We need a small ride-on laser screed for flooring contractors who pour warehouse bays, garages and upper storeys. The driver runs it through the fresh concrete, and it strikes off, vibrates and smooths the surface while a rotating site laser keeps it on grade. We build specialist machines and sell them through dealers, and I expect about 100 of these a year. Dealers' mechanics have to be able to repair it with hand tools and trade parts, including taking the working head off.

Each pass should finish a strip at least 2 m wide, on slabs 50 to 240 mm thick, to within 3 mm under a 3 m straightedge. Reckon on a roll of concrete pushing back on the head with 2 kN. The driver weighs 100 kg and must see both ends of the head from the seat. I want 50 m/min of travel, a turn inside an 8 m wide bay, and a machine that climbs and parks on a 1 in 6 ramp. It has to drive through a doorway 3 m wide and 2.7 m high with its head on, and site cranes will lift it to upper floors. Dry mass should be 860 kg. If the driver leaves the seat, everything must stop and hold. Electrics are 12 V. It works outdoors in wet concrete and gets hosed down every evening.

On money: parts and labour below €18,000 a machine, and no more than €10,000 of tooling for the whole product, because 100 a year won't pay back more. How you build it and who supplies what is up to you.

---

**1. Start from the pull**

My weight sum comes out above the 860 kg target, so I size for 1,100 kg with driver and fluids, or 10.8 kN. The ramp takes 10.8 × 0.164 = 1.8 kN. Rolling in concrete, at an assumed 0.2, takes 2.2 kN. The concrete roll adds 2 kN. Together that is 6.0 kN.

**2. Petrol and oil, not batteries**

Four hours at 10 kW is 40 kWh, or about 270 kg of lithium cells at 150 Wh/kg. That breaks both the mass and the price. A 16.5 kW petrol engine turns a 10 cc load-sensing pump instead: 36 l/min at 180 bar is 10.8 kW. Its exhaust carries carbon monoxide, a danger in garages and closed bays that the model does nothing about. The ventilation it needs there has to be worked out before release, and marked on the machine.

**3. Four driven wheels, steered by bending the frame**

- **Drive.** Each wheel has its own 315 cc motor, rated at 600 N m. On 350 mm radius, four give 6.9 kN. Two would give 3.4 kN, less than the 4.2 kN needed to screed on the flat.
- **Wheel size.** 700 mm tyres put the frame's lowest edge at 270 mm. With 600 mm tyres it would be at 220 mm, and drag in a 240 mm slab.
- **Steering.** Wheels turned 37° on their own pivots would swing 350 × sin 37° = 211 mm inward, and the frame is 84 mm away. So the frame bends at a king pin, 700 mm from each axle, and the rear wheels follow the front ruts.
- **Steering force.** The 40/25 cylinder pulls 766 mm² × 14 MPa = 10.7 kN on a shortest lever of 102 mm, about 1.05 kN m after losses. With 7 kN on the front axle, rolling its wheels against each other takes 0.2 × 7 × 0.535 = 0.75 kN m.
- **Uneven ground.** A lengthwise trunnion lets the frames twist 8° each way, or 150 mm across the track, so all wheels stay loaded. A rigid frame would lift one.

**4. Two lift cylinders that also guide the head**

Separate slides would add parts and collect concrete. The cylinders' rods do the guiding, and each side follows its own laser receiver. Each lifts with 1,154 mm² × 14 MPa = 16 kN, far more than the head weighs; stiffness sets the size.

The lower rods are 50 mm 42CrMo4. At a 50 mm slab the float's sole is 767 mm below the guide bush, so the 2 kN roll gives 1 kN × 767 mm / 12,272 mm³ = 63 MPa in each. I estimate that it lifts the float's edge by 1 mm. A 35 mm rod would be 4.2 times softer and use up the 3 mm.

**5. Keep the head level when an axle climbs**

A head fixed to the frame would copy every bump. Its cross beam therefore rocks 4° each way on two pins, which covers 98 mm of rise over the 1,400 mm wheelbase. An inclinometer controls two 32/20 cylinders. They give 2.2 kN m; the concrete roll asks for 2 kN × 0.725 m = 1.45 kN m.

**6. Auger above the sole, motor above the concrete**

A 200 mm auger moves surplus concrete sideways, and a plough blade of wear steel trims what it leaves. Its 125 cc motor gives 235 N m, or 2.35 kN at the flight's edge. A motor on the auger's end would stick out by 170 mm, just above the wet surface. A duplex chain puts its axis 230 mm higher, and the case adds only 115 mm to the head's side.

**7. A float that shakes without shaking the machine**

The float is folded 6 mm aluminium, a third of the weight of steel, on six rubber mounts. It has no welds, whose toes would crack under vibration: the motor's pad is bonded and screwed, the gussets screwed. I estimate its modes at 54 and 96 Hz, either side of the vibrator's 75 Hz; this needs testing.

**8. Stop and hold without power**

Springs close an 800 N m disc brake in every wheel when oil or current fails. Check valves lock steering, pitch and lifts. The stop button and the seat switch both lead to that state: they lie in series, and either one opens the relay that feeds the controller and, through it, every valve. A seat switch on an enable input of the controller would stop travel, steering, auger and vibrator, but let the lifts and the pitch carry on.

**9. Lines across the bending joint**

Nine hoses and looms cross over the king pin's axis, in twin-clamp stacks on each side. The span between is bowed, so it has slack at either lock. Quick couplers join the auger's two hoses to the head.

**Making it**

The tooling limit rules out castings and pressings of our own.

- **Frames, lugs, wheels, auger housing:** laser-cut plate, folded or rolled where needed and MIG welded. The most heavily loaded parts are S355, most others S235. The front side plates are 8 mm and the rear ones 6 mm, because the front also carries the head.
- **Rails, beams, posts:** sawn hollow section; the hand rail is bent tube.
- **Hood and console:** mostly 2 mm DC01, laser-cut and folded. Facets replace drawn curves.
- **Pins, glands, journals, bushes:** turned. Bearing seats and most eyes in welded parts are bored or reamed after welding, which pulls plates out of line.
- **Lift barrels:** drawn tube, honed after the bosses are welded on.

**Buying it**

Engine, pump, motors, valves, steering and pitch cylinders, bearings, chain, tyres, seat, grade controller and receivers are trade parts with standard faces. A 50 A alternator covers the 32 A working load.

**Assembly and service**

1. Weld and paint the frames, then bore the joints.
2. Fit trunnion, bearings and king pin; add steering cylinder and wheels.
3. Slide in the tanks; mount engine, pump, filter, cooler, battery and valve block.
4. Bolt on the carrier, pin on the beam, clamp in the lift cylinders.
5. Build the head on a table and pin it to the rods.
6. Run hoses and looms; fit covers, console, seat, masts and receivers.
7. Bleed, tension the chain, set the blade, zero the sensors, try brakes and stops.

The hood lid comes off with four knobs. The head comes off with two pins, two couplers and the vibrator's lead, which has no plug and is undone at its terminals.

**Check against the brief**

- **2 m strip:** met. The flights cover 2,280 mm, the float 2,570 mm.
- **50 to 240 mm slabs:** met. The sole travels from −65 to 335 mm; the frame clears 270 mm.
- **3 mm under a straightedge:** to be tested.
- **2 kN roll:** drive and pitch forces met by calculation; deflection to be tested.
- **100 kg driver, view of both ends:** to be tested. I expect about 600 mm of each end in view; the hood hides the middle.
- **50 m/min:** met, 55 m/min at 25 rpm on 31.5 l/min.
- **8 m bay:** met. The float's outer corner sweeps a 7.2 m circle.
- **1 in 6 ramp:** the pull is met without a counterweight, 6.0 of 6.9 kN. With the driver aboard at full lock, I estimate that a rear wheel lifts at about 11°, close to the ramp's 9.5°, so climbing in a turn is to be tested. Parking missed: at full lock without a driver, it lifts at about 7°. It must be parked straight until a counterweight under the footboard keeps all wheels down well past 9.5°, at either lock, driver on or off. Its size has to be worked out, then proved by tilting the machine at full lock; it adds to the mass, and each 100 kg needs 0.36 kN more pull. The first 100 kg makes that 6.4 of 6.9 kN, on an assumed rolling drag, so the climb is to be tested with it fitted.
- **Doorway:** met, 2.62 m wide and 2.41 m high with the head fully raised.
- **Crane:** two eyes, two ears and a pin that locks the steering. The frames can still twist 8°, but each hangs from a sling on either side, which holds it level; proof lift to be tested.
- **860 kg dry:** missed. I estimate 980 kg. Nothing cheap saves 120 kg: can the buyer accept that, plus the counterweight?
- **Stop when the seat is left:** to be tested. The seat switch cuts the current to every valve and to the vibrator's relay, as the stop button does; the engine runs on, but moves nothing. The test must show above all that the lifts and the pitch stop too, and that a jolt doesn't open the switch under a seated driver.
- **Dealer repair:** to be tested. The head unpins with hand tools and most units are trade parts; the lift cylinders are our own, with standard seals.
- **12 V:** met. **Hosing down:** to be tested.
- **Cost and tooling:** not costed, so neither the €18,000 nor the €10,000 is shown. Laser-cut plate, sawn tube and trade hydraulics help with both, but parts, labour and tooling must be added up from suppliers' prices before release.

One more weak spot: if one end of the head snags at full pull, the near rod takes 1.47 × 6.9 = 10.1 kN. Over 767 mm that is about 630 MPa, close to yield, and the 180 bar peak goes beyond it. This stays open: the rods must become thicker, or the travel pressure be limited while the head is down, until even the peak stays below yield. Neither is in the model yet, and the machine can't be released before one is.

The counterweight isn't in the model that follows. The machine can't be released without it and the buyer's answer on mass.

design.py (build123d, millimetres) builds the pieces and their assembly, and ends with product, the parts list, where each made piece names the folder of its shop programs. Its other words: bodies: what moves as one, the first standing still; joins: how the copies of a body hold; joints: a tree, each at 0 in the pose drawn; stops: copies that meet at the end of a range; loops: pins that close a linkage; couples: gears, screws, belts and cables; rolls: how it runs on the floor; springs: their two ends; cables: drawn only; order: each copy with the way it comes from, and how far; show: about six seconds of the product at work; along: threaded on before the wire is fixed; carries: the load of its use; yearly: how many are made in a year; spec: the ratings, loads, sizes and flows of such a product; drives: what moves each axis; tools: tool points with their payload. Part 1 of 7:

FILE: design.py
"""Ride-on laser screed: articulated four-wheel carrier, two lift cylinders, auger head and vibrating float.

x runs from the head to the driver and y to the driver's right; the origin is on the floor under the front axle.
The rear body's sizes are measured from the king pin, along its own centre line.
"""
import math

from build123d import *


# ---- Axes
TYRE_D, TRACK = 700, 1070
AXLE_Z = TYRE_D / 2
PIVOT_X = REAR_AXLE_X = 700  # equal halves, so the rear wheels run in the front wheels' ruts
STEERED, STEER_LOCK = 33, 37
SWING_Z, SWING = 440, 8  # the frames twist about a lengthwise trunnion
LIFT_X, LIFT_Y, LIFT_DOWN, LIFT_UP = -845, 660, 290, 110
HEAD_PITCH = 4  # the cross beam rocks fore and aft to keep the head level
HEAD_PIN_Z = 577
AUGER_X, AUGER_Z = -830, 335
VIBRATOR_X, VIBRATOR_Z = -1110, 300

# ---- Screws: pitch, clearance hole, hexagon across flats, head height, nut height
PITCH = {3: 0.5, 4: 0.7, 5: 0.8, 6: 1, 8: 1.25, 10: 1.5, 12: 1.75, 16: 2, 20: 2.5}
CLEAR = {3: 3.4, 4: 4.5, 5: 5.5, 6: 6.6, 8: 9, 10: 11, 12: 13.5, 16: 17.5, 20: 22}
HEXAGON = {3: (5.5, 2, 2.4), 6: (10, 4, 5.2), 8: (13, 5.3, 6.8), 10: (16, 6.4, 8.4), 12: (18, 7.5, 10.8), 16: (24, 10, 14.8), 20: (30, 12.5, 18)}
PILOT = 3.2  # for 4.2 tapping screws
COUNTERSINK = 2.24  # ISO 10642 head, in diameters
G18, G14, G38, G12, G1 = 9.7, 13.2, 16.7, 21, 33.2  # ISO 228 pipe threads
RIVET_NUT_D = 9  # M6, in walls too thin to tap
SLIP = 0.3  # play of a laser-cut hole round what is welded into it
UP, DOWN, FORE, AFT, LEFT, RIGHT = (0, 0, 1), (0, 0, -1), (-1, 0, 0), (1, 0, 0), (0, -1, 0), (0, 1, 0)
SIDES = (-1, 1)  # left, right


def grid(us, vs):
    return [(u, v) for u in us for v in vs]


def both(size, about=0):
    return (about - size, about + size)


def ring(radius, count, start=0):
    return [(radius * math.cos(a), radius * math.sin(a)) for a in (math.radians(start + 360 * k / count) for k in range(count))]


def mirrored(half):
    """A whole outline from the half that has a positive first coordinate."""
    return [*half, *[(-u, v) for u, v in half[::-1]]]


# Turned pieces are lists of (diameter, length) from z = 0 upward; in a bore, diameter 0 is solid metal.

# ---- Wheels
RIM_D, RIM_W, RIM_T, BEAD_D = 533, 60, 4, 12  # 21 inch bead seat
BEAD_R = (RIM_D + BEAD_D) / 2
RIM_LAND = 6  # the band runs on inboard under the lock ring, which goes on after the tyre
RING_SCREWS, RING_Z = ring(1, 6, 15), (BEAD_D - RIM_W) / 2  # their directions, and their place from the wheel's middle plane
DISC_T, HUB_PLATE_D, HUB_PLATE_T, KNOB_ROWS = 8, 235, 10, 48
WHEEL_BOLTS = ring(96, 8)
WHEEL_SHAFT_D, WHEEL_KEY = 32, (10, 8, 70)  # DIN 6885 key: width, height, length
HUB, HUB_BORE, HUB_START = [(64, 74)], [(WHEEL_SHAFT_D, 74)], -51  # from the wheel's middle plane
KEY_DEPTH, HUB_KEYWAY = 5, 19.3
HUB_WASHER, MOTOR_SHAFT_D = (21, 50, 6), 45  # the nut clamps the hub between a DIN 6340 washer and the shaft's shoulder
MOTOR_BODY_D, MOTOR_BODY_L, MOTOR_FLANGE_T = 110, 170, 16
MOTOR_BOLTS = grid(both(52), both(52))
MOTOR_PORT_X, MOTOR_PORT_L, BRAKE_PORT_Y = 28, 36, 32

# ---- Front frame
SIDE_Y, SIDE_T = 402, 6
SIDE_OUT, FRONT_T = SIDE_Y + SIDE_T, 8  # thicker in front, where the wheels carry the head too
FRONT_Y = SIDE_OUT - FRONT_T
DECK_FRONT, DECK_REAR, DECK_Z, DECK_T = -315, 195, 747, 3
DECK_RAIL = (60, 80, 3)
DECK_Y = SIDE_OUT + DECK_RAIL[0]
DECK_SCREWS = grid((-205, 135), both(DECK_Y - DECK_RAIL[0] / 2))
FRONT_SIDE = [(-420, 620), (-200, 340), (-85, 270), (85, 270), (DECK_REAR, 340), (DECK_REAR, DECK_Z), (DECK_FRONT, DECK_Z), (DECK_FRONT, 850), (-420, 850)]
BULKHEAD_T, BULKHEAD_X, BULKHEAD_Z = 6, (-136, 177), 345
HOSE_WINDOW, SIDE_WINDOWS = (0, 612, 330, 184), [(y, 610, 130, 190) for y in both(290)]  # centre, width and height
TRAY_Z, TRAY_T, TRAY_W, TRAY_WING_X = 500, 4, 380, 50
FRONT_WEB_X, FRONT_WEB = 72, [(150, 312), (320, 274), (FRONT_Y, 274), (FRONT_Y, 426), (320, 426), (150, 388)]  # one each side of the motors, under the swing tube
DIVIDER, DIVIDER_AT, DIVIDER_PORT_X, DIVIDER_BOLTS = (150, 90, 78), (85, -320), 57, [(15, 0), (60, 0)]

# ---- Valve block, seven stations to ISO 4401-03
BLOCK_X, BLOCK_Z, BLOCK = 25, TRAY_Z + TRAY_T, (80, 356, 85)
STATIONS = {"travel": (-150, 1), "steering": (-100, 1), "pitch": (-50, -1), "brake": (0, 1), "auger": (50, -1), "right lift": (100, -1), "left lift": (150, -1)}  # y, and the face with its ports
# From the block upward: a holding valve lies next to its load and the compensator under the spool, so oil that is held never reaches the load-sensing line
STACKS = {"travel": ["Counterbalance valve", "Compensator", "Valve"], "steering": ["Steering lock", "Compensator", "Fine valve"], "pitch": ["Pitch lock", "Compensator", "Pitch valve"], "brake": ["Brake valve"],
          "auger": ["Compensator", "Valve"], "right lift": ["Compensator", "Fine valve"], "left lift": ["Compensator", "Fine valve"]}
VALVE_SCREWS = [(-21.5, -15.5), (19, -16.25), (19, 16.25), (-21.5, 15.5)]
VALVE_AB, VALVE_PT, VALVE_PORT_D = (-8.8, 8.7), 10.4, 6.5
WORK_PORT_DEPTHS, GALLERY_DEPTH, GALLERY_X, GALLERY_D = (16, 46), 62, 14, 15
RELIEF_Y = -75
BLOCK_BOLTS = grid(both(28), both(125))
VALVE_H, SANDWICH_H, COIL_PLUG, SENSE_X, SENSE_L = 48, 40, (50, 58), 46, 24  # the coils' sockets; the tees of the load-sensing line

# ---- Swing trunnion, king pin and steering
SWING_TUBE_X, SWING_TUBE, SWING_TUBE_BORE = -146, [(90, 339)], [(70, 52), (66, 235), (70, 52)]
SWING_BUSH, SWING_BUSH_BORE = [(70.09, 50), (88, 5)], [(60, 55)]
YOKE_X, YOKE_FACE_T, YOKE_FACE = 210, 20, [(115, -68), (215, -36), (215, 36), (115, 68)]
YOKE_BACK = YOKE_X + YOKE_FACE_T
YOKE_BOSS, YOKE_BOSS_BORE, WELD_ROOM = [(80, 70)], [(59.9, 70)], 12  # the boss stands out of the plate, and the shaft out of the boss, for 8 mm fillets
YOKE_BOSS_X, YOKE_WEB_X = YOKE_X - WELD_ROOM, 300
SWING_SHAFT, SWING_SHAFT_BORE = [(59.82, 431.5)], [(20, 34), (17.5, 8), (0, 389.5)]
THRUST_D, THRUST_T = 88, 10
YOKE_PLATE_T, YOKE_GAP, YOKE_WEB_T = 12, 96, 6
STOP_Y, STOP_D, STOP_L, STOP_SLOT = 180, 30, 57, 36  # two pegs of the yoke run in slots of the bulkhead
PIVOT_HOUSING, PIVOT_HOUSING_BORE = [(100, 140)], [(79.95, 30), (70, 80), (79.95, 30)]
TAPER_SEAT = 40  # from the housing's middle to each bearing 30208
TONGUE_GAP, TONGUE_T, TONGUE_W, TONGUE_NOSE = 144, 12, 600, (-48, 36)
FIXTURE_HOLES = [(85, y) for y in both(70)]
LOCK_STOP_T, LOCK_STOP_X, LOCK_STOP_SPAN = 25, -110, (25, 68)  # the tongues' edges meet it over this span
PIVOT_SPACER, PIVOT_SPACER_BORE = [(52, 12.25)], [(40.2, 12.25)]
PIVOT_SLEEVE, PIVOT_SLEEVE_BORE = [(51.95, 27.25)], [(40, 27.25)]  # it slides in the upper tongue, so the nut sets the bearings
KING_PIN_D, KING_PIN_THREAD = 40, (40, 1.5)
KING_PIN = [(KING_PIN_D - 0.01, 18), (37.5, 4), (KING_PIN_D - 0.01, 175), (60, 10)]  # h6 and left unplated, so the cones slide as they are set
LUG_REACH, LUG_W, LUG_T, LUG_GAP = 50, 46, 10, 26
RAM_FOOT_Y, RAM_END_Y, RAM_STROKE, RAM_PORTS = -170, -150, 200, (46, 274)
PIN_D = 20
PIN_TAIL = [(16, 21), (13, 4), (16, 2.5)]  # thread, relief and the washer's pilot
STEERING_PIN = [*PIN_TAIL, (PIN_D - 0.1, 46.5), (32, 8)]
LOCK_PIN, LOCK_PIN_HOLE, LOCK_CLIP_Z = [(PIN_D, 170), (32, 8)], PIN_D + 0.5, 15  # its clip lies this far under its head
LOCK_EAR, LOCK_EAR_R, LOCK_PIN_STOWED = (0, 140), 22, (-165, 52)  # from the king pin: the ears of yoke and tongues line up when the machine stands straight

# ---- Stacks of DIN 3015-3 twin clamps hold the nine lines in two columns over the king pin's axis
TWIN_CLAMP, CLAMP_GAUGE, CLAMP_COVER_T, CLAMP_PAD = (30, 53, 26), 29, 7, (30, 60, 15)
LINE_ROWS = {"travel": 16, "brake": 10, "oil": 18, "signal": 10, "loom": 12}  # from the pad outward, and their bores
YOKE_CLAMP_X, TONGUE_CLAMP_X, WALL_CLAMP_AT = -250, 90, (-8, 688)

# ---- Rear frame
WALL_X, WALL_T, BACK_X, TOP_Z = 115, 8, 720, 1277
FLOOR_Z, FLOOR_T, FLOOR_END, FOOTBOARD_END, FOOTBOARD_W = 425, 5, 780, 1200, 600
ENGINE_DECK_Z, ENGINE_DECK_T = 715, 6
AXLE_WEB_T, WALL_WINDOW = 6, (0, 597, 190, 116)
WALL_VENTS, GRILLE_T = grid(range(150, 340, 30), range(560, 660, 30)), 1.5
WALL_GRILLE = [(310, 432), (400, 432), (400, 705), (115, 705), (115, 535), (310, 535)]
GRILLE_SCREWS = [(385, 450), (385, 572), (385, 692), (128, 620)]
COCK_AT = (145, -372)  # it drains the engine's oil
REAR_SIDE = [(WALL_X, 420), (520, 420), (620, 270), (FLOOR_END, 270), (FLOOR_END, 475), (BACK_X, 490), (BACK_X, TOP_Z), (400, TOP_Z), (400, 830), (300, ENGINE_DECK_Z), (WALL_X, ENGINE_DECK_Z)]
LIFTING_EAR, LIFTING_EAR_R, LIFTING_HOLE = (642, 1312), 32, 30  # for slings and lashing straps, with the two eyes on the carrier
REAR_SIDE_WINDOWS = [(535, 805, 190, 130), (535, 1080, 190, 300)]  # behind the panels
SPINE, FLOOR_TUBE, TOP_RAIL, TOP_BEAM, SEAT_POST = (100, 50, 4), (40, 40, 3), (30, 30, 3), (40, 100, 2), (50, 50, 3)
TOP_RAIL_X, SEAT_X, SEAT_Z, SEAT_PLATE_T = 110, 1160, 1125, 6  # the driver looks over the console at the head, and down on the controls
TOP_RAIL_L = BACK_X - 4 - TOP_RAIL_X
SEAT_BOLTS, SEAT_STEPS = grid(both(75), both(75)), (50, 0, -50)  # three places, for drivers of any height
FOOT_REST_X, FOOT_REST_Z, FOOT_REST_W = 955, 690, 440
NOSE_HOLE, CABLE_HOLE, FLOOR_HOLE = (35, -11, 144, 88), (400, -55, 80, 90), (640, 220, 170, 110)  # the king pin drops in through the first

# ---- Hood and console
SKIN, SLOT_H, SLOT_PITCH, SLOT_WEB = 2, 8, 13, 7
NOSE_X, NOSE_Y, NOSE_ANGLE, NOSE_LAP, NOSE_FOOT = -235, 162, 36, 40, 24
SHOULDER_X = NOSE_X + (SIDE_OUT - NOSE_Y) * math.tan(math.radians(NOSE_ANGLE))
GRILLE_Z = (755, 1050)
RIDGE_X, LID_SLOPE, LID_END, LID_LIP = 68, 32, 365, 14
LID_HALF = [(-390, 170), (-180, 409)]  # down the slope from the ridge
LID_KNOBS = grid((190, 345), both(SIDE_Y - TOP_RAIL[0] / 2))
PANEL_SCREWS = [(135, 445), (135, 575), (305, 445), (305, 690), (480, 900), (660, 1110), (660, 1230)]
PANEL_SLANT, QUARTER_Z, PANEL_GAP = [(330, 680), (686, 1095)], 520, 3  # the quarter panel lies under the side panel's slanted edge
QUARTER_SCREWS = [(360, 550), (660, 550), (660, 1000)]
LAP_SCREWS = [(SHOULDER_X + 24, z) for z in (745, 925)]
NOSE_SCREWS = [(NOSE_X + 17, y) for y in (-110, 0, 110)]
HANDLES, HANDLE_SPAN = [(10, 1090), (340, 1150)], 90
BACK_SCREWS = [(BACK_X - 15, z) for z in (540, 880, 1230)]
CONSOLE_X, CONSOLE_Y, CONSOLE_Z, CONSOLE_TOP, CONSOLE_FLAT, CONSOLE_SLOPE, CONSOLE_RUN = 370, 303, 1289, 1451, 40, 14, 292
CONSOLE_SIDE_T, CONSOLE_SIDE_RUN, BRACKET_T, PLINTH_W = 3, 276, 5, 20  # the desk runs on over the top beam, and sheds its rain there
CONSOLE_SCREWS = [(400, 1310), (400, 1362)]
DISPLAY_U, BEZEL, SWITCH_U, SWITCH_PLATE, FASCIA_T = 94, (164, 270), 226, (84, 560), 1.5  # u runs down the desk
BEZEL_SCREWS = [(DISPLAY_U - 74, 0), (DISPLAY_U + 74, 0), (DISPLAY_U, -124), (DISPLAY_U, 124)]
DISPLAY_SCREWS = grid(both(40, DISPLAY_U), both(70))
CONTROLS = {"Stop button": -240, "Steering joystick": -150, "Isolator": -55, "Speed knob": 55, "Travel joystick": 150, "Key switch": 240}
ENGINE_CONTROL_U, ENGINE_CONTROLS = 130, {"Throttle control": -205, "Choke control": -160}  # push-pull cables
CONTROL_HOLE = 22.5  # IEC 60947-5-1
RAIL_D, RAIL_WALL, RAIL_Y, RAIL_H, RAIL_BEND = 20, 2, 350, 66, 40
BOARD, BOARD_AT, BOARD_LIFT = (110, 90, 1.6), (520, 130), 10
BOARD_HOLES = grid(both(50), both(40))
TERMINALS = {"J1": (-32, -44), "J2": (-32, 44), "J3": (32, -44), "J4": (10, -44), "J5": (-11, -44)}  # mouths: supply, stop button, controller, fan, lamp
TOP_HOLE = (525, -120, 210, 210)
INTAKE_D, TAIL_HOLE_D = 210, 56  # in the right panel

# ---- Power pack
ENGINE_AT, ENGINE_MOUNT, CRANK_Z, PTO_Y, BELL_L = (230, 170), (40, 30), 135, -140, 130
ENGINE_FEET, ENGINE_FOOT_T = grid(both(150), (-112, 90)), 15
FAN_Z, SILENCER, TAIL_PIPE = 180, (-215, 375), (-185, 395)  # from the engine's foot
CABLE_ANCHORS = {"Throttle control": (-18, -75, 345), "Choke control": (18, -75, 345)}  # at the governor's and the choke's lever
SUCTION_Z, SUCTION_DROP = 75, 100  # along the pump, and under it
BELL_BOLTS, SAE_A_PILOT, SAE_A_BOLTS = ring(82.5, 4, 45), 82.55, both(53.2)  # SAE J744 A flange
TANK, TANK_X, TANK_Y, TANK_FOOT = (240, 320, 320), 572, 198, 30  # 20 litres, and room to breathe
TANK_BOLTS = grid(both(80), both(TANK[1] / 2 + 18))
FILLER, FILLER_BORE, FILLER_AT = [(54, 6), (45, 4), (48, 16)], [(38, 26)], (60, 0)
OIL_PORTS, BAFFLE_Y, DRAIN_Z, DIP_AT = [(23, 65), (-100, 120)], -40, 21, (0, 90)  # suction and return, either side of the baffle
FILLER_WINDOWS, DRAIN_HOLE_D = [(y, 1140, 220, 190) for y in both(TANK_Y)], 34
FIREWALL_X, FIREWALL_T, FUEL_Z, GROMMET_D = 435, 1.5, 1085, 14
COOLER_X, COOLER_BOLTS, COOLER_PORTS, COOLER_FAN = -165, grid(both(20), both(165)), [(57, 70, 50), (57, -100, 330)], (80, 0, 185)
FILTER_AT, FILTER_H, FILTER_BRACKET_T = (70, -270), 290, 6
FILTER_BOLTS, FILTER_FEET = [(x, 0) for x in both(22)], [(x, -98) for x in both(22)]
FUSE_AT, FUSE_BOLTS = (340, -310), [(x, 0) for x in both(48)]
BATTERY, BATTERY_AT, STRAP_T = (175, 207, 190), (330, -220), 4  # EN 50342 L1
BATTERY_MAT, MAT_SQUEEZED = (170, 196, 6), 5
BATTERY_STOP, STRAP_W, STRAP_Y, STRAP_FOOT = (20, 16, 120), 40, BATTERY[1] / 2 + SLIP, 38
STRAP_SCREWS = [(0, y) for y in both(BATTERY[1] / 2 + 24)]

# ---- Carrier and cross beam
CHEEK_T = 10
CHEEK_BOLTS = grid((-390, -338), (745, 815))
CHEEK_DOWELS, DOWEL = [(-400, 680), (-364, 830)], (12, 18)
UPPER_BAR, LOWER_BAR, TOP_BAR, BEAM_PIN = (-462, 818), (-462, 655), (-790, 960), (-790, 775)
CHEEK = [(-505, 622), (-420, 622), (-319, 715), (-319, 850), (-505, 850), (-540, 790), (-800, 803), (-820, 775), (-800, 747), (-505, 710)]
BAR, BAR_BORE = [(40, 2 * SIDE_OUT)], [(30, 2 * SIDE_OUT)]  # hollow chromed rod
BAR_PLUG, BAR_PLUG_BORE = [(29.8, 30)], [(16, 30)]
LINK_TUBE, LINK_PLATE_T, LINK_PLATE_Z, LINK_PLATE_END, LINK_PLATE_W = (76, 4, 480), 4, 10, -25, 390
LINK_BUSH, LINK_BUSH_BORE = [(67.8, 20), (76, 22)], [(40.3, 42)]
LINK_L = math.dist(UPPER_BAR, TOP_BAR)
LOWER_LUG_GAP, BEAM_BUSH = CHEEK_T + 2, (PIN_D + 0.04, 23.04, CHEEK_T)  # two lugs straddle each cheek's arm, on a dry bush
BEAM_PIN_STEPS = [*PIN_TAIL, (PIN_D - 0.05, LOWER_LUG_GAP + 2 * CHEEK_T + 0.5), (32, 8)]
# Two cylinders 32/20 x 25 in parallel rock the beam; their eyes ride on the bars next to the plates, so that the bars hardly bend
PITCH_EYE, PITCH_EYE_D, PITCH_EYE_W, PITCH_NECK = BAR[0][0] + 0.1, 60, 30, 34
PITCH_BORE, PITCH_ROD, PITCH_TUBE, PITCH_STROKE, PITCH_BASE, PITCH_PISTON, PITCH_GLAND = 32, 20, 42, 25, 16, 30, 45
PITCH_PORTS, PITCH_PORT_R, PITCH_Y = (52, 103), 33, SIDE_OUT - PITCH_EYE_W / 2 - 0.5
SET_COLLAR, PORT_TEE = (BAR[0][0] + 0.05, 63, 18), (40, 22)  # DIN 705 A; the tee's run, and the place and reach of its branch
SENSOR, SENSOR_Y, SENSOR_EAR_Y, BEAM_TIE_Y = (36, 56, 24), 280, 36, 80  # the inclinometer, on the beam's rear face
HOSE_BLOCK, HOSE_BLOCK_AT, HOSE_BLOCK_Z, HOSE_BLOCK_Y = (70, 140, 70), (-70, 130), (20, 50), 30
HOSE_BLOCK_SCREWS = [(u, 0) for u in both(20)]
BEAM, BEAM_TOP = (100, 50, 4), 895
GUIDE, GUIDE_BORE = (100, 140, 58), 80.3
BEAM_Y = LIFT_Y - GUIDE[1] / 2
CLAMP_BOLTS, CLAMP_T, TRUNNION_Z = grid(both(55), (-45, -13)), 10, 35  # from the beam's top
TRUNNION = [(24.9, 18), (60, 6)]
LAMP_X, LAMP_FOOT_Y, LAMP_BRACKET_H, LAMP_BRACKET_T = -866, 62, 32, 3
BOX_AT, BOX, BOX_EAR_Y = (-864, 235), (60, 130, 66), 76
BOX_GLANDS = {"loom": (-19, 1, 18), "vibrator": (-19, 1, 40), "right receiver": (19, 1, 40), "inclinometer": (19, 1, 14), "feed": (19, -1, 14), "lamp": (-19, -1, 40), "left receiver": (19, -1, 40)}  # x, end, z

# ---- Lift cylinders, 63 x 400, with a 50 mm rod below that guides the head and a 35 mm rod above for the mast
BARREL_Z, BARREL_D, BORE_D, ROD_D, LIFT_ROD_D, BARREL_L = 815, 80, 63, 35, 50, 540
GLAND_THREAD, ROD_THREAD = (68, 2), (20, 1.5)
BARREL_END = [(69, 5), (68, 15), (68.4, 3)]
SEAL_LEAD = 1.5  # chamfers that the seals ride over
BARREL, BARREL_BORE = [(BARREL_D, BARREL_L)], [*BARREL_END, (BORE_D, BARREL_L - 46), *BARREL_END[::-1]]
GLAND_IN, GLAND_OUT, LOWER_GLAND_OUT = 38, 12, 22
GLAND = [(56, 8), (62.95, 9), (68, 17.8), (64.8, 3.2), (BARREL_D, GLAND_OUT)]  # the oil comes in round its nose
GLAND_BORE = [(46, 30), (45, 7.3), (35.3, 6.2), (43, 5), (40.5, 1.5)]  # seats for the guide bush, a 35 x 45 x 7 rod seal and an ISO 6195 A wiper
GUIDE_BUSH, GUIDE_BUSH_BORE = [(46.09, 30)], [(35.18, 30)]  # the bore closes by 0.08 as it is pressed in
LOWER_GLAND = [(61, 8), *GLAND[1:-1], (BARREL_D, LOWER_GLAND_OUT)]
LOWER_GLAND_BORE = [(55, 36), (50.3, 3), (60, 7.3), (50.3, 7.2), (58, 5), (55.5, 1.5)]  # the same for a 50 x 60 x 7 rod seal
LOWER_BUSH, LOWER_BUSH_BORE = [(55.09, 36)], [(50.18, 36)]
OIL_HOLE_Z, OIL_HOLE_D = GLAND_IN - 4, 5  # from each end of the barrel
PORT_BOSS_W, PORT_BOSS_T, PORT_BOSS_R, PORT_R, PORT_DEPTH = 24, 20, 64, 55, 11  # the oil hole lies PORT_DEPTH under the G1/8 port's flat
GUIDE_WAY = (40, PORT_BOSS_R + 2, 10)  # width, reach and corner radius of the way for the lower boss and its pipe
PISTON_L, ROD_L, PISTON_SPIGOT = 64, 455, 7  # spigots and shoulders take the bending, so the studs take none
SPIGOT_D, WEAR_STRIP = ROD_D + 0.08, (57.8, 15)
STUD, STUD_L = [(ROD_THREAD[0], 21), (17.7, 3)], 24
PISTON_HALF = [(61, 1.5), (62.5, 5), WEAR_STRIP, (62.5, 7)]  # its end steps let the oil in behind it
PISTON = [*PISTON_HALF, (53, 7), *PISTON_HALF[::-1]]
PISTON_BORE = [(SPIGOT_D, PISTON_SPIGOT), (ROD_THREAD[0], PISTON_L - 2 * PISTON_SPIGOT), (SPIGOT_D, PISTON_SPIGOT)]
PISTON_Z = BARREL_Z + GLAND_IN + LIFT_DOWN
SLEEVE_D, SADDLE_Z = 56, 14  # the lift rod's end is milled to a saddle and welded on the sleeve, this far above the pin
LIFT_ROD = [(LIFT_ROD_D, PISTON_Z - HEAD_PIN_Z - SADDLE_Z), (ROD_D, PISTON_SPIGOT - 0.5), *STUD[::-1]]
NECK, NECK_FLATS = (30, 16), 27  # for a spanner, inside the mast socket and clear of the seals
MAST_ROD = [*STUD, (ROD_D, ROD_L + PISTON_SPIGOT), NECK, *STUD[::-1]]
COLLAR, COLLAR_BORE = [(99, 60)], [(80.3, 60)]
LOCK_Z, LOCK, LOCK_PAD_T, LOCK_SCREW_X, LOCK_PORT_Z = 1170, (50, 30, 80), 10, 17, 22
LOCK_Y = LIFT_Y - BARREL_D / 2 - LOCK_PAD_T - LOCK[1] / 2
BELLOWS_Z, BELLOWS_FOLDS = 650, 16
SOCKET, SOCKET_BORE, SOCKET_SCREW_Z = [(70, 97)], [(NECK[0] + 0.2, NECK[1]), (ROD_THREAD[0], 26), (38.5, 55)], 76
SOCKET_Z = PISTON_Z + PISTON_L + ROD_L
MAST, MAST_TOP = (38, 2), 2292
RECEIVER_Z, RECEIVER_D, RECEIVER_BASE, RECEIVER_WINDOW = 1825, 95, 45, 295

# ---- Head
HOUSING_FRONT, HOUSING_REAR, HOUSING_TOP, HOUSING_LIP, HOUSING_BOTTOM, HOUSING_T = -960, -690, 490, 440, 240, 4
HOUSING_Y, END_T = (-1190, 1280), 10
RIB_Y, RIB_T, RIB_H = (-930, -480, 480, 930), 6, 18
KNEE_Y, KNEE_T, KNEE_TAB = (-1105, -715, -115), 4, 3  # their tabs show in the housing's slots as seams
KNEE = [(0, -6), (0, -150), (12, -150), (30, -55), (80, -14), (80, 0), (6, 0)]  # from the housing's inner corner
KNEE_TOP_TAB, KNEE_TABS = (18, 62), [(-top - 22, -top) for top in (22, 64, 106)]
HOUSING_END = [(-975, 240), (-945, 240), (-912, 330), (-912, 410), (-890, 437), (-690, 437), (-690, 505), (-975, 505)]
END_BOLTS = [(-928, 468), (-932, 392), (-735, 468)]
WING, WING_T = [(-1115, 375), (-1070, 305), (-905, 285), (-905, 495), (-1115, 495)], 4
FLOAT_W, FLOAT_T, FLOAT_Z, FLOAT_TOP, FLOAT_BACK, FLOAT_EDGE, FLOAT_LIP = 2570, 6, 225, 405, -1010, -1178, (-1194, 249)
ISOLATOR_Y, ISOLATOR_Z, ISOLATOR = (-1000, 0, 1000), (268, 368), (50, 50)
PLOUGH_T, PLOUGH_Z, PLOUGH_BOLT_Y = 6, (FLOAT_Z + 5, 315), (-700, -330, 330, 700)
VIBRATOR_BOLTS, GUSSET_Y, GUSSET_T = grid(both(48), both(35)), 230, 12
PAD_X, PAD_T = (-1170, -1028), 16  # it runs from gusset to gusset: the float's modes, 54 and 96 Hz, lie either side of the vibrator's 75
# A weld's toe would crack under the vibrator, so the float has none: the pad is bonded with epoxy and screwed against peeling, the gussets are screwed
PAD_SCREWS, GUSSET_SIZE, GUSSET_SCREW_RUNS = grid(both(50, sum(PAD_X) / 2), both(GUSSET_Y - 18)), 110, (36, 76)  # the gusset's lie this far from its corner
FOOT, FOOT_PAD_T, FOOT_BOLTS = (224, 140, 10), 12, grid((-98, 0, 98), both(57))
FOOT_Z = HOUSING_TOP + FOOT_PAD_T + FOOT[2]
FOOT_GAP, FOOT_LUG_T, FOOT_LUG_Y, FOOT_LUG_TOP, FOOT_FLOAT = 124, 15, 35, 601, 62
FOOT_CHEEK_T, FOOT_CHEEK_Z = 6, 545
PIN_FLOAT = 3  # at each end of a head pin, so that its head never pinches a lug
SLEEVE = [(SLEEVE_D, FOOT_GAP - 1)]
HEAD_PIN = [*PIN_TAIL, (PIN_D - 0.05, FOOT_GAP + 2 * (FOOT_LUG_T + PIN_FLOAT)), (32, 8)]
AUGER_TUBE, AUGER_Y = (102, 3), (-1125, 1185)
FLIGHTS, FLIGHT_W, FLIGHT_T, FLIGHT_PITCH, FLIGHT_TURNS, FLIGHT_Y = 3, 49, 4, 152, 5, -1110
JOURNAL_HEAD = [(114, 10), (95.8, 20)]  # a flange for the weld, and a spigot that centres it in the tube
DRIVE_JOURNAL = [(31.98, 44.5), (34.98, 75.6), (44, 20.6), *JOURNAL_HEAD]
IDLE_JOURNAL = [(34.98, 58.4), (44, 14.6), *JOURNAL_HEAD]  # its shoulder stands 6 clear of the bearing
DRIVE_JOURNAL_BORE, AUGER_KEY, JOURNAL_KEY_Z = [(10, 20), (8.5, 5), (0, 145.7)], (10, 8, 40), 22.5
SPROCKET_BORE, END_WASHER_T = 32, 5
BEARING_BOLTS, BEARING_FLANGE_T = grid(both(46), both(46)), 16  # UCF207
CHAIN_PITCH, CHAIN_ROWS, CHAIN_LINKS, TEETH, ROLLER_D = 15.875, 16.59, 48, 19, 10.16  # ISO 606 10B-2
MOTOR_Z = (CHAIN_LINKS - TEETH) * CHAIN_PITCH / 2  # above the auger
MOTOR_SLIDE, SLIDE_PLATE, SLIDE_PLATE_T = (-3, 12), [(22, -58), (70, -22), (70, 22), (22, 58)], 10  # it takes up 3% of wear in the chain
AUGER_MOTOR_D, AUGER_FLANGE_T, TENSION_Y, TENSION_PAD = 84, 18, -1165, (40, 36, 12)  # a screw under the motor sets the tension
CASE_HALF, CASE_Y, CASE_BACK_T, CASE_DEPTH, CASE_T, CASE_RIM_T = [(88, -66), (132, 15), (132, 180), (60, 320)], HOUSING_Y[0] - END_T, 12, 94, 3, 6
CASE_SCREWS = mirrored([(81, -47), (117, 19), (117, 176), (51, 305)])
HANGER_Y, HANGER_T, HANGER_TOP, JACK_Y = 1260, 12, 468, 1245
HANGER_BOLTS, JACK_SCREWS, JACK_PLATE = grid(both(76), both(15)), [(x, 0) for x in both(32)], (190, 60, 10)
CAP_D, CAP_T, CAP_SCREWS = 84, 3, ring(33, 3, 90)
COUPLER_X, COUPLER_Y, COUPLER_Z, COUPLER_L, GUARD_T = 27, 70, 50, 235, 3  # from the auger motor's flange
GUARD_BOLTS = [(0, y) for y in both(14)]


# ---- Features that many pieces share
def outline(points, radius=0, mode=Mode.ADD):
    """A polygon with rounded corners, in the open sketch."""
    face = Face(Wire.make_polygon(points))
    add(face.fillet_2d(radius, face.vertices()) if radius else face, mode=mode)


def holes(points, d):
    with Locations(*points):
        Circle(d / 2, mode=Mode.SUBTRACT)


def slots(points, length, d, rotation=90):
    with Locations(*points):
        SlotOverall(length, d, rotation=rotation, mode=Mode.SUBTRACT)


def window(u, v, w, h, radius=20):
    with Locations((u, v)):
        RectangleRounded(w, h, radius, mode=Mode.SUBTRACT)


def shifted(points, by):
    return [(u + by[0], v + by[1]) for u, v in points]


def grille(u0, u1, v0, v1, columns, keep=lambda u, v: True):
    """Rows of slots laid like bricks; keep says where a slot's ends may lie."""
    step, cuts = (u1 - u0 + SLOT_WEB) / columns, {}
    for row in range(int((v1 - v0 - SLOT_H) / SLOT_PITCH) + 1):
        v = v0 + SLOT_H / 2 + row * SLOT_PITCH
        for k in range(columns + row % 2):
            start = u0 + (k - row % 2 / 2) * step
            a, b = max(start, u0), min(start + step - SLOT_WEB, u1)
            if keep(a, v) and keep(b, v) and keep((a + b) / 2, v):
                cuts.setdefault(round(b - a, 1), []).append(((a + b) / 2, v))
    for length, centres in cuts.items():
        slots(centres, length, SLOT_H, 0)


def folded(points, t, radius=None):
    """The section of a folded sheet, in the open sketch; the metal lies to the left of the line."""
    radius, points = radius or t, [Vector(*p) for p in points]
    ways = [(b - a).normalized() for a, b in zip(points, points[1:])]
    lefts = [Vector(-w.Y, w.X) for w in ways]
    edges, ends = [], []
    for depth in (0, t):
        last = first = points[0] + lefts[0] * depth
        for corner, w0, w1, n0, n1 in zip(points[1:], ways, ways[1:], lefts, lefts[1:]):
            turn = math.atan2(w0.cross(w1).Z, w0.dot(w1))
            reach = radius + t if turn > 0 else -radius  # from the line to the bend's centre
            centre = corner - w0 * reach * math.tan(turn / 2) + n0 * reach
            a, b, c = (centre + n * (depth - reach) for n in (n0, (n0 + n1).normalized(), n1))
            edges += [Edge.make_line(last, a), Edge.make_three_point_arc(a, b, c)]
            last = c
        edges.append(Edge.make_line(last, points[-1] + lefts[-1] * depth))
        ends.append((first, points[-1] + lefts[-1] * depth))
    add(Face(Wire(edges + [Edge.make_line(a, b) for a, b in zip(*ends)])))


def bend(plane, a, b, angle, leg=0, t=SKIN):
    """Bends the open sheet along its edge a-b, with a plain leg if one is given. Returns the plane beyond the bend: x outward, y along the edge."""
    a, b = plane.from_local_coords(a), plane.from_local_coords(b)
    along, up = (b - a).normalized(), plane.z_dir
    hinge = Axis(a + up * 2 * t, -along)
    add(Solid.revolve(Face(Wire.make_polygon([a, b, b + up * t, a + up * t])), angle, hinge))
    out, up = (v.rotate(Axis((0, 0, 0), -along), angle) for v in (along.cross(up), up))
    beyond = Plane(hinge.position - up * 2 * t, x_dir=out, z_dir=up)
    if leg:
        add(Solid.make_box(leg, (b - a).length, t, beyond))
    return beyond


def length(steps):
    return sum(run for _, run in steps)


def contour(steps, inside=False, chamfer=1):
    """(r, z) along a turned outside or bore, with a lead-in at each end."""
    points, z = [], 0
    for d, run in steps:
        points += [(d / 2, z), (d / 2, z + run)]
        z += run
    lead = chamfer if inside else -chamfer
    (r0, _), (r1, _) = points[0], points[-1]
    first = [(r0 + lead, 0), (r0, chamfer)] if r0 and chamfer else points[:1]
    last = [(r1, z - chamfer), (r1 + lead, z)] if r1 and chamfer else points[-1:]
    return first + points[1:-1] + last


def revolved(points, mode=Mode.ADD):
    add(Solid.revolve(Face(Wire.make_polygon([(r, 0, z) for r, z in points])), 360, Axis.Z), mode=mode)


def turned(steps, bore=(), z=0, chamfer=1):
    """A turned body along z, in the open part."""
    def body(shape, inside):
        return [(0, z), *[(r, z + h) for r, h in contour(shape, inside, chamfer) if r or 0 < h < length(shape)], (0, z + length(shape))]
    revolved(body(steps, False))
    if bore:
        points = body(bore, True)
        on_axis = [k for k, (r, _) in enumerate(points) if r == 0]
        for a, b in zip(on_axis, on_axis[1:]):
            if b - a > 1:
                revolved(points[a:b + 1], Mode.SUBTRACT)


def rod(at, along, d, run, mode=Mode.ADD):
    add(Solid.make_cylinder(d / 2, run, Plane(at, z_dir=along)), mode=mode)


def block(xs, ys, zs, radius=0, about=Axis.Z, mode=Mode.ADD):
    """A box between three pairs of faces, its edges along one axis rounded."""
    box = Solid.make_box(xs[1] - xs[0], ys[1] - ys[0], zs[1] - zs[0], Plane((xs[0], ys[0], zs[0])))
    add(box.fillet(radius, box.edges().filter_by(about)) if radius else box, mode=mode)


def hexagon(across, z0, z1, mode=Mode.ADD):
    add(Solid.extrude(Face(Wire.make_polygon([(*p, z0) for p in ring(across / math.sqrt(3), 6)])), (0, 0, z1 - z0)), mode=mode)


def hole(at, along, d, depth, tap=0, tap_depth=0, pitch=0):
    """A drilled hole, as the jig makes it; a thread is plain at its major diameter."""
    return dict(at=tuple(at), along=tuple(along), d=d, depth=depth, **(dict(tap=tap, tap_depth=tap_depth, pitch=pitch or PITCH[tap]) if tap else {}))


def tapped(at, along, d, depth, pitch=0):
    pitch = pitch or PITCH[d]
    return hole(at, along, round(d - pitch, 1), depth + 2.5 * pitch, d, depth, pitch)


def countersunk(at, along, d, depth):
    return dict(hole(at, along, CLEAR[d], depth), countersink=round(COUNTERSINK * d, 2))


def drill(each):
    cuts = [(h, d, run) for h in each for d, run in ((h["d"], h["depth"]), (h.get("tap"), h.get("tap_depth"))) if d]
    add([Solid.make_cylinder(d / 2, run, Plane(h["at"], z_dir=h["along"])) for h, d, run in cuts], mode=Mode.SUBTRACT)
    for h in each:
        if r := h.get("countersink", 0) / 2:
            add(Solid.make_cone(r, 0, r, Plane(h["at"], z_dir=h["along"])), mode=Mode.SUBTRACT)


def spanner_hole(steps):
    """In the round head of a pin, to hold it while its nut is tightened."""
    d, run = steps[-1]
    return [hole((d / 2, 0, length(steps) - run / 2), FORE, 4, 8)]


def box_tube(section, run):
    """A hollow section along z, its corners rounded to twice the wall."""
    w, h, wall = section
    block(both(w / 2), both(h / 2), (0, run), 2 * wall)
    block(both(w / 2 - wall), both(h / 2 - wall), (0, run), wall, mode=Mode.SUBTRACT)


def round_tube(d, wall, run):
    rod((0, 0, 0), UP, d, run)
    rod((0, 0, 0), UP, d - 2 * wall, run, Mode.SUBTRACT)


def keyseat(key, shaft_d, z, depth):
    """A sled of one key's shape, sunk into a shaft on its +x side."""
    with BuildSketch(Plane.YZ.offset(shaft_d / 2 - depth)) as seat:
        with Locations((0, z)):
            SlotOverall(key[2], key[0], rotation=90)
    extrude(seat.sketch, amount=depth, mode=Mode.SUBTRACT)


def lid_z(x):
    """The height of the hood's top."""
    return TOP_Z - max(RIDGE_X - x, 0) * math.tan(math.radians(LID_SLOPE))


# ---- Wheels
def make_wheel_disc():
    with BuildPart() as disc:
        with BuildSketch(mode=Mode.PRIVATE) as drop:
            with BuildLine():
                ThreePointArc((190, -29), (222, 0), (190, 29))
                Line((190, 29), (134, 14))
                ThreePointArc((134, 14), (124, 0), (134, -14))
                Line((134, -14), (190, -29))
            make_face()
        with BuildSketch(mode=Mode.PRIVATE) as bullet:
            with BuildLine():
                Polyline((215, 21), (248, 25), (248, -25), (215, -21))
                ThreePointArc((215, -21), (196, 0), (215, 21))
            make_face()
        with BuildSketch():
            Circle(RIM_D / 2 - RIM_T - 0.1)
            holes([(0, 0)], HUB[0][0] + SLIP)  # the hub centres it
            holes(WHEEL_BOLTS, 8)  # tapped M8
            holes(ring(160, 8, 22.5), 14)
            with PolarLocations(0, 8):
                add(drop.sketch, mode=Mode.SUBTRACT)
            with PolarLocations(0, 8, start_angle=22.5):
                add(bullet.sketch, mode=Mode.SUBTRACT)
        extrude(amount=DISC_T)
    return disc.part


def make_rim_band():
    with BuildPart() as band:
        round_tube(RIM_D, RIM_T, RIM_W + RIM_LAND)
        drill([hole(Vector(p) * (RIM_D / 2 - RIM_T - 1) + (0, 0, RIM_LAND + BEAD_D / 2), (*p, 0), CLEAR[6], RIM_T + 2) for p in RING_SCREWS])
    return band.part


def make_rim_bead():
    with BuildPart() as bead:
        Torus(BEAD_R, BEAD_D / 2)
    return bead.part


LOCK_RING_HOLES = [tapped(Vector(p) * (RIM_D / 2), (*p, 0), 6, BEAD_D + 2) for p in RING_SCREWS]


def make_lock_ring():  # its butt stays unwelded, so it springs over the band
    with BuildPart() as hoop:
        with BuildSketch():
            Circle(RIM_D / 2 + SLIP + BEAD_D)
            holes([(0, 0)], RIM_D + 2 * SLIP)
        extrude(amount=BEAD_D / 2, both=True)
        drill(LOCK_RING_HOLES)
    return hoop.part


def make_hub():
    with BuildPart() as hub:
        turned(HUB, HUB_BORE)
        block((0, HUB_KEYWAY), both(WHEEL_KEY[0] / 2), (0, length(HUB)), mode=Mode.SUBTRACT)
    return hub.part


def make_hub_plate():
    with BuildPart() as plate:
        with BuildSketch():
            Circle(HUB_PLATE_D / 2)
            holes([(0, 0)], HUB[0][0] + SLIP)
            holes(WHEEL_BOLTS, CLEAR[8])
        extrude(amount=HUB_PLATE_T)
    return plate.part


# ---- Front frame
def motor_seat(x):
    holes([(x, AXLE_Z)], MOTOR_BODY_D + 0.5)
    holes(shifted(MOTOR_BOLTS, (x, AXLE_Z)), CLEAR[12])


def make_front_side_plate():
    with BuildPart() as plate:
        with BuildSketch():
            outline(FRONT_SIDE, 4)
            motor_seat(0)
            holes(CHEEK_BOLTS, CLEAR[12])
            holes(CHEEK_DOWELS, DOWEL[0])  # reamed
        extrude(amount=FRONT_T)
    return plate.part


def make_bulkhead():
    with BuildPart() as plate:
        with BuildSketch():
            outline(mirrored([(90, BULKHEAD_Z - 15), (250, BULKHEAD_Z - 15), (FRONT_Y, BULKHEAD_Z), (FRONT_Y, DECK_Z)]))
            holes([(0, SWING_Z)], SWING_TUBE[0][0] + SLIP)
            for opening in (HOSE_WINDOW, *SIDE_WINDOWS):
                window(*opening)
            y, rise = ring(STOP_Y, 1, SWING)[0]
            slots(grid(both(y), [SWING_Z]), 2 * rise + STOP_D, STOP_SLOT)
        extrude(amount=BULKHEAD_T)
    return plate.part


def make_front_axle_web():  # it takes the wheels' overhang from one motor seat across to the other
    with BuildPart() as web:
        with BuildSketch():
            outline(mirrored(FRONT_WEB))
        extrude(amount=AXLE_WEB_T)
    return web.part


DECK_RAIL_HOLES = [hole((0, DECK_RAIL[1] / 2, x - DECK_FRONT), LEFT, RIVET_NUT_D, 8) for x, y in DECK_SCREWS if y > 0]


def make_deck_rail():
    with BuildPart() as rail:
        box_tube(DECK_RAIL, DECK_REAR - DECK_FRONT)
        drill(DECK_RAIL_HOLES)
    return rail.part


def make_deck():
    with BuildPart() as deck:
        with BuildSketch():
            outline([(DECK_FRONT + 8, -DECK_Y), (DECK_REAR, -DECK_Y), (DECK_REAR, DECK_Y), (DECK_FRONT + 8, DECK_Y)], 6)
            holes(DECK_SCREWS, CLEAR[6] + 0.4)
        extrude(amount=DECK_T)
    return deck.part


def make_valve_tray():  # its wing carries the flow divider
    x0, x1, y = BULKHEAD_X[0] + BULKHEAD_T, BULKHEAD_X[1], TRAY_W / 2
    with BuildPart() as tray:
        with BuildSketch():
            outline([(x0, -y), (TRAY_WING_X, -y), (TRAY_WING_X, -FRONT_Y), (x1, -FRONT_Y), (x1, y), (x0, y)])
            holes(shifted(BLOCK_BOLTS, (BLOCK_X, 0)) + shifted(DIVIDER_BOLTS, DIVIDER_AT), CLEAR[8])
        extrude(amount=TRAY_T)
    return tray.part


def valve_block_holes():
    """The holes in the valve face, and the ports and galleries round it."""
    w, run, h = BLOCK
    face, around = [], [tapped((x, y, 0), UP, 8, 14) for x, y in BLOCK_BOLTS]
    for name, (y, side) in STATIONS.items():
        ports = list(zip(VALVE_AB[:1] * 2 if name == "brake" else VALVE_AB[::-side], WORK_PORT_DEPTHS))  # the brakes of both axles hang on A
        face += [tapped((u, y + v, h), DOWN, 5, 14) for u, v in VALVE_SCREWS] + [hole((x, y, h), DOWN, VALVE_PORT_D, depth + 2) for x, depth in dict(ports).items()]
        for x, depth in ports:
            around += [tapped((side * w / 2, y, h - depth), (-side, 0, 0), G38, 11, 1.337), hole((side * w / 2, y, h - depth), (-side, 0, 0), 8, w / 2 - side * x + 5)]
        for s in SIDES:  # P, on the left, leans to the rear gallery, and T to the front one
            way = Vector(-s * (GALLERY_X - 2), 0, -GALLERY_DEPTH)
            around.append(hole(Vector(0, y + s * VALVE_PT, h) - way.normalized(), way.normalized(), VALVE_PORT_D, round(way.length + 1)))
    for x, s in grid(both(GALLERY_X), SIDES):
        around += [tapped((x, s * run / 2, h - GALLERY_DEPTH), (0, -s, 0), G38, 12.5, 1.337), hole((x, s * run / 2, h - GALLERY_DEPTH), (0, -s, 0), GALLERY_D, run / 2 + 1)]
    cavity = (-w / 2, RELIEF_Y, h - GALLERY_DEPTH)  # the relief valve's nose takes the pressure, its waist stands in the return gallery
    return face, [*around, hole(cavity, AFT, 18.5, 33, 20, 15, 1.5), hole(cavity, AFT, 16, 43), hole(cavity, AFT, 10, w / 2 + GALLERY_X)]


def make_valve_block():
    with BuildPart() as manifold:
        Box(*BLOCK, align=(Align.CENTER, Align.CENTER, Align.MIN))
        face, around = valve_block_holes()
        drill(face)
        drill(around)
        for step in around[-3:-1]:  # the cavity's steps keep the drill's point
            floor = Plane(Vector(step["at"]) + Vector(step["along"]) * step["depth"], z_dir=step["along"])
            add(Solid.make_cone(step["d"] / 2, 0, 0.3 * step["d"], floor), mode=Mode.SUBTRACT)
    return manifold.part


# ---- Swing trunnion, king pin and steering
SWING_TUBE_HOLES = [tapped((0, -SWING_TUBE[0][0] / 2, 250), RIGHT, 8, 15, 1)]  # grease nipples
PIVOT_HOUSING_HOLES = [tapped((0, PIVOT_HOUSING[0][0] / 2, length(PIVOT_HOUSING) / 2), LEFT, 8, 18, 1)]


def make_swing_tube():
    with BuildPart() as tube:
        turned(SWING_TUBE, SWING_TUBE_BORE)
        drill(SWING_TUBE_HOLES)
    return tube.part


def make_swing_bush():
    with BuildPart() as bush:
        turned(SWING_BUSH, SWING_BUSH_BORE)
    return bush.part


def make_swing_shaft():
    with BuildPart() as shaft:
        turned(SWING_SHAFT, SWING_SHAFT_BORE)
    return shaft.part


def make_thrust_plate():
    with BuildPart() as plate:
        with BuildSketch():
            Circle(THRUST_D / 2)
            holes([(0, 0)], CLEAR[20])
        extrude(amount=THRUST_T)
    return plate.part


def make_swing_stop():
    with BuildPart() as stop:
        rod((0, 0, 0), UP, STOP_D, STOP_L)
    return stop.part


TONGUE_HALF = [TONGUE_NOSE, (WALL_X - 20, TONGUE_W / 2), (WALL_X, TONGUE_W / 2)]


def make_steering_stop():
    nose, wing = (Vector(p).rotate(Axis.Z, STEER_LOCK) for p in TONGUE_HALF[:2])
    inner, outer = (nose + (wing - nose).normalized() * run for run in LOCK_STOP_SPAN)
    with BuildPart() as stop:
        with BuildSketch():
            outline([(x, y) for y, x in mirrored([(inner.Y, inner.X), (outer.Y, outer.X), (outer.Y, LOCK_STOP_X)])])
        extrude(amount=LOCK_STOP_T)
    return stop.part


def make_yoke_face():
    with BuildPart() as plate:
        with BuildSketch():
            outline(mirrored(YOKE_FACE), 10)
            holes([(0, 0)], YOKE_BOSS[0][0] + SLIP)
            holes([(y, 0) for y in both(STOP_Y)], STOP_D + SLIP)
        extrude(amount=YOKE_FACE_T)
    return plate.part


def make_yoke_boss():
    with BuildPart() as boss:
        turned(YOKE_BOSS, YOKE_BOSS_BORE)
    return boss.part


def lock_ear(root):
    """In the open sketch, from two points inside the plate."""
    x, y = LOCK_EAR
    outline([root[0], (x + LOCK_EAR_R, y), (x - LOCK_EAR_R, y), root[1]])
    with Locations(LOCK_EAR):
        Circle(LOCK_EAR_R)
    holes([LOCK_EAR], LOCK_PIN_HOLE)


def make_yoke_plate():
    with BuildPart() as plate:
        with BuildSketch():
            outline([(YOKE_BACK - PIVOT_X, -105), (0, -66), (0, 66), (YOKE_BACK - PIVOT_X, 105)])
            Circle(66)
            lock_ear([(LOCK_EAR_R, 55), (-70, 55)])
            holes([(0, 0)], PIVOT_HOUSING[0][0] + SLIP)
            holes([LOCK_PIN_STOWED], LOCK_PIN_HOLE)
        extrude(amount=YOKE_PLATE_T)
    return plate.part


LOCK_PIN_HOLES = [hole((PIN_D / 2, 0, LOCK_PIN[0][1] - LOCK_CLIP_Z), FORE, 4.5, PIN_D + 3)]


def make_lock_pin():  # it locks the centre joint for transport, lifting and service
    with BuildPart() as pin:
        turned(LOCK_PIN)
        drill(LOCK_PIN_HOLES)
    return pin.part

def make_clamp_pad():
    with BuildPart() as pad:
        with BuildSketch():
            RectangleRounded(*CLAMP_PAD[:2], 5)
            holes([(0, 0)], 8)  # tapped M8
        extrude(amount=CLAMP_PAD[2])
    return pad.part


def make_yoke_web():
    with BuildPart() as web:
        with BuildSketch():
            Rectangle(PIVOT_X - PIVOT_HOUSING[0][0] / 2 - YOKE_WEB_X, YOKE_GAP, align=(Align.MIN, Align.CENTER))
        extrude(amount=YOKE_WEB_T)
    return web.part


def make_pivot_housing():
    with BuildPart() as housing:
        turned(PIVOT_HOUSING, PIVOT_HOUSING_BORE)
        drill(PIVOT_HOUSING_HOLES)
    return housing.part


def make_pivot_spacer():
    with BuildPart() as spacer:
        turned(PIVOT_SPACER, PIVOT_SPACER_BORE)
    return spacer.part


def make_pivot_sleeve():
    with BuildPart() as sleeve:
        turned(PIVOT_SLEEVE, PIVOT_SLEEVE_BORE)
    return sleeve.part


def make_king_pin():
    with BuildPart() as pin:
        turned(KING_PIN)
        drill(spanner_hole(KING_PIN))
    return pin.part


def make_steering_lug():
    with BuildPart() as lug:
        with BuildSketch():
            Rectangle(LUG_REACH, LUG_W, align=(Align.MAX, Align.CENTER))
            Circle(LUG_W / 2)
            holes([(0, 0)], PIN_D + 0.1)  # reamed
        extrude(amount=LUG_T)
    return lug.part


def make_steering_pin():
    with BuildPart() as pin:
        turned(STEERING_PIN)
        drill(spanner_hole(STEERING_PIN))
    return pin.part


# ---- Rear frame
def make_rear_side_plate():
    with BuildPart() as plate:
        with BuildSketch():
            outline(REAR_SIDE, 4)
            with Locations(LIFTING_EAR):
                Rectangle(2 * LIFTING_EAR_R, LIFTING_EAR[1] - TOP_Z, align=(Align.CENTER, Align.MAX))
                Circle(LIFTING_EAR_R)
            holes([LIFTING_EAR], LIFTING_HOLE)
            for opening in REAR_SIDE_WINDOWS:
                window(*opening)
            motor_seat(REAR_AXLE_X)
            holes(PANEL_SCREWS + QUARTER_SCREWS + BACK_SCREWS, 6)  # tapped M6
        extrude(amount=SIDE_T)
    return plate.part


def make_front_wall():
    with BuildPart() as wall:
        with BuildSketch():
            outline(mirrored([(220, 310), (TONGUE_W / 2 + 20, BULKHEAD_Z), (SIDE_Y, 420), (SIDE_Y, ENGINE_DECK_Z - ENGINE_DECK_T)]))
            window(*WALL_WINDOW)
            holes(mirrored(WALL_VENTS), 16)
            holes(mirrored(GRILLE_SCREWS), 6)  # tapped M6
        extrude(amount=WALL_T)
    return wall.part


def make_wall_grille():
    with BuildPart() as cover:
        with BuildSketch():
            outline(WALL_GRILLE, 6)
            holes(WALL_VENTS, 12)
            holes(GRILLE_SCREWS, 7)
        extrude(amount=GRILLE_T)
    return cover.part


def tongue(bore):
    with BuildPart() as plate:
        with BuildSketch():
            outline([*TONGUE_HALF, *[(x, -y) for x, y in TONGUE_HALF[::-1]]])
            lock_ear([(LOCK_EAR_R, 100), (0, 100)])
            holes([(0, 0)], bore)  # bored in line after welding
            holes([(WALL_X - LUG_REACH, y) for y in both(RAM_END_Y)], 42)  # for the steering pin and its spanner
            holes(FIXTURE_HOLES, CLEAR[6])
        extrude(amount=TONGUE_T)
    return plate.part


def make_tongue():
    return tongue(KING_PIN_D)


def make_upper_tongue():
    return tongue(PIVOT_SPACER[0][0])


def make_floor():  # with the footboard
    half = [(SIDE_Y, WALL_X + WALL_T), (SIDE_Y, FLOOR_END), (FOOTBOARD_W / 2, FLOOR_END + 40), (FOOTBOARD_W / 2, FOOTBOARD_END - 40), (FOOTBOARD_W / 2 - 40, FOOTBOARD_END)]
    with BuildPart() as floor:
        with BuildSketch():
            outline([(x, y) for y, x in mirrored(half)])
            window(*FLOOR_HOLE)
            holes(shifted(STRAP_SCREWS, BATTERY_AT), CLEAR[6])
            holes([COCK_AT], 12)  # tapped M12
            slots([(x, s * 175) for x in range(845, SEAT_X - 80, 55) for s in SIDES], 170, 16)  # the slurry drains off
        extrude(amount=FLOOR_T)
    return floor.part


def make_spine():
    with BuildPart() as spine:
        box_tube(SPINE, FOOTBOARD_END - WALL_X - WALL_T)
    return spine.part


def make_floor_tube():
    with BuildPart() as tube:
        box_tube(FLOOR_TUBE, 2 * SIDE_Y)
    return tube.part


def make_heel_bar():  # it carries the footboard's corners
    with BuildPart() as tube:
        box_tube(FLOOR_TUBE, FOOTBOARD_W)
    return tube.part


def make_axle_web():  # it ties the two motor seats together
    notch = (SPINE[0] + SLIP) / 2
    with BuildPart() as web:
        with BuildSketch():
            outline(mirrored([(notch, FLOOR_Z - SPINE[1]), (notch, FLOOR_Z), (SIDE_Y, FLOOR_Z), (SIDE_Y, 280), (330, 280), (150, 335)]))
        extrude(amount=AXLE_WEB_T)
    return web.part


def make_seat_post():
    with BuildPart() as post:
        box_tube(SEAT_POST, SEAT_Z - FLOOR_Z - FLOOR_T)
    return post.part


FOOT_ARM_L = SEAT_X - FOOT_REST_X - (SEAT_POST[0] + FLOOR_TUBE[0]) / 2


def make_foot_rest():
    with BuildPart() as tube:
        box_tube(FLOOR_TUBE, FOOT_REST_W)
    return tube.part


def make_foot_rest_arm():
    with BuildPart() as tube:
        box_tube(FLOOR_TUBE, FOOT_ARM_L)
    return tube.part


def make_seat_plate():
    with BuildPart() as plate:
        with BuildSketch():
            RectangleRounded(190 + SEAT_STEPS[0] - SEAT_STEPS[-1], 190, 15)
            holes([p for step in SEAT_STEPS for p in shifted(SEAT_BOLTS, (step, 0))], CLEAR[8])
            holes([(0, 0)], 10)  # vents the post
        extrude(amount=SEAT_PLATE_T)
    return plate.part
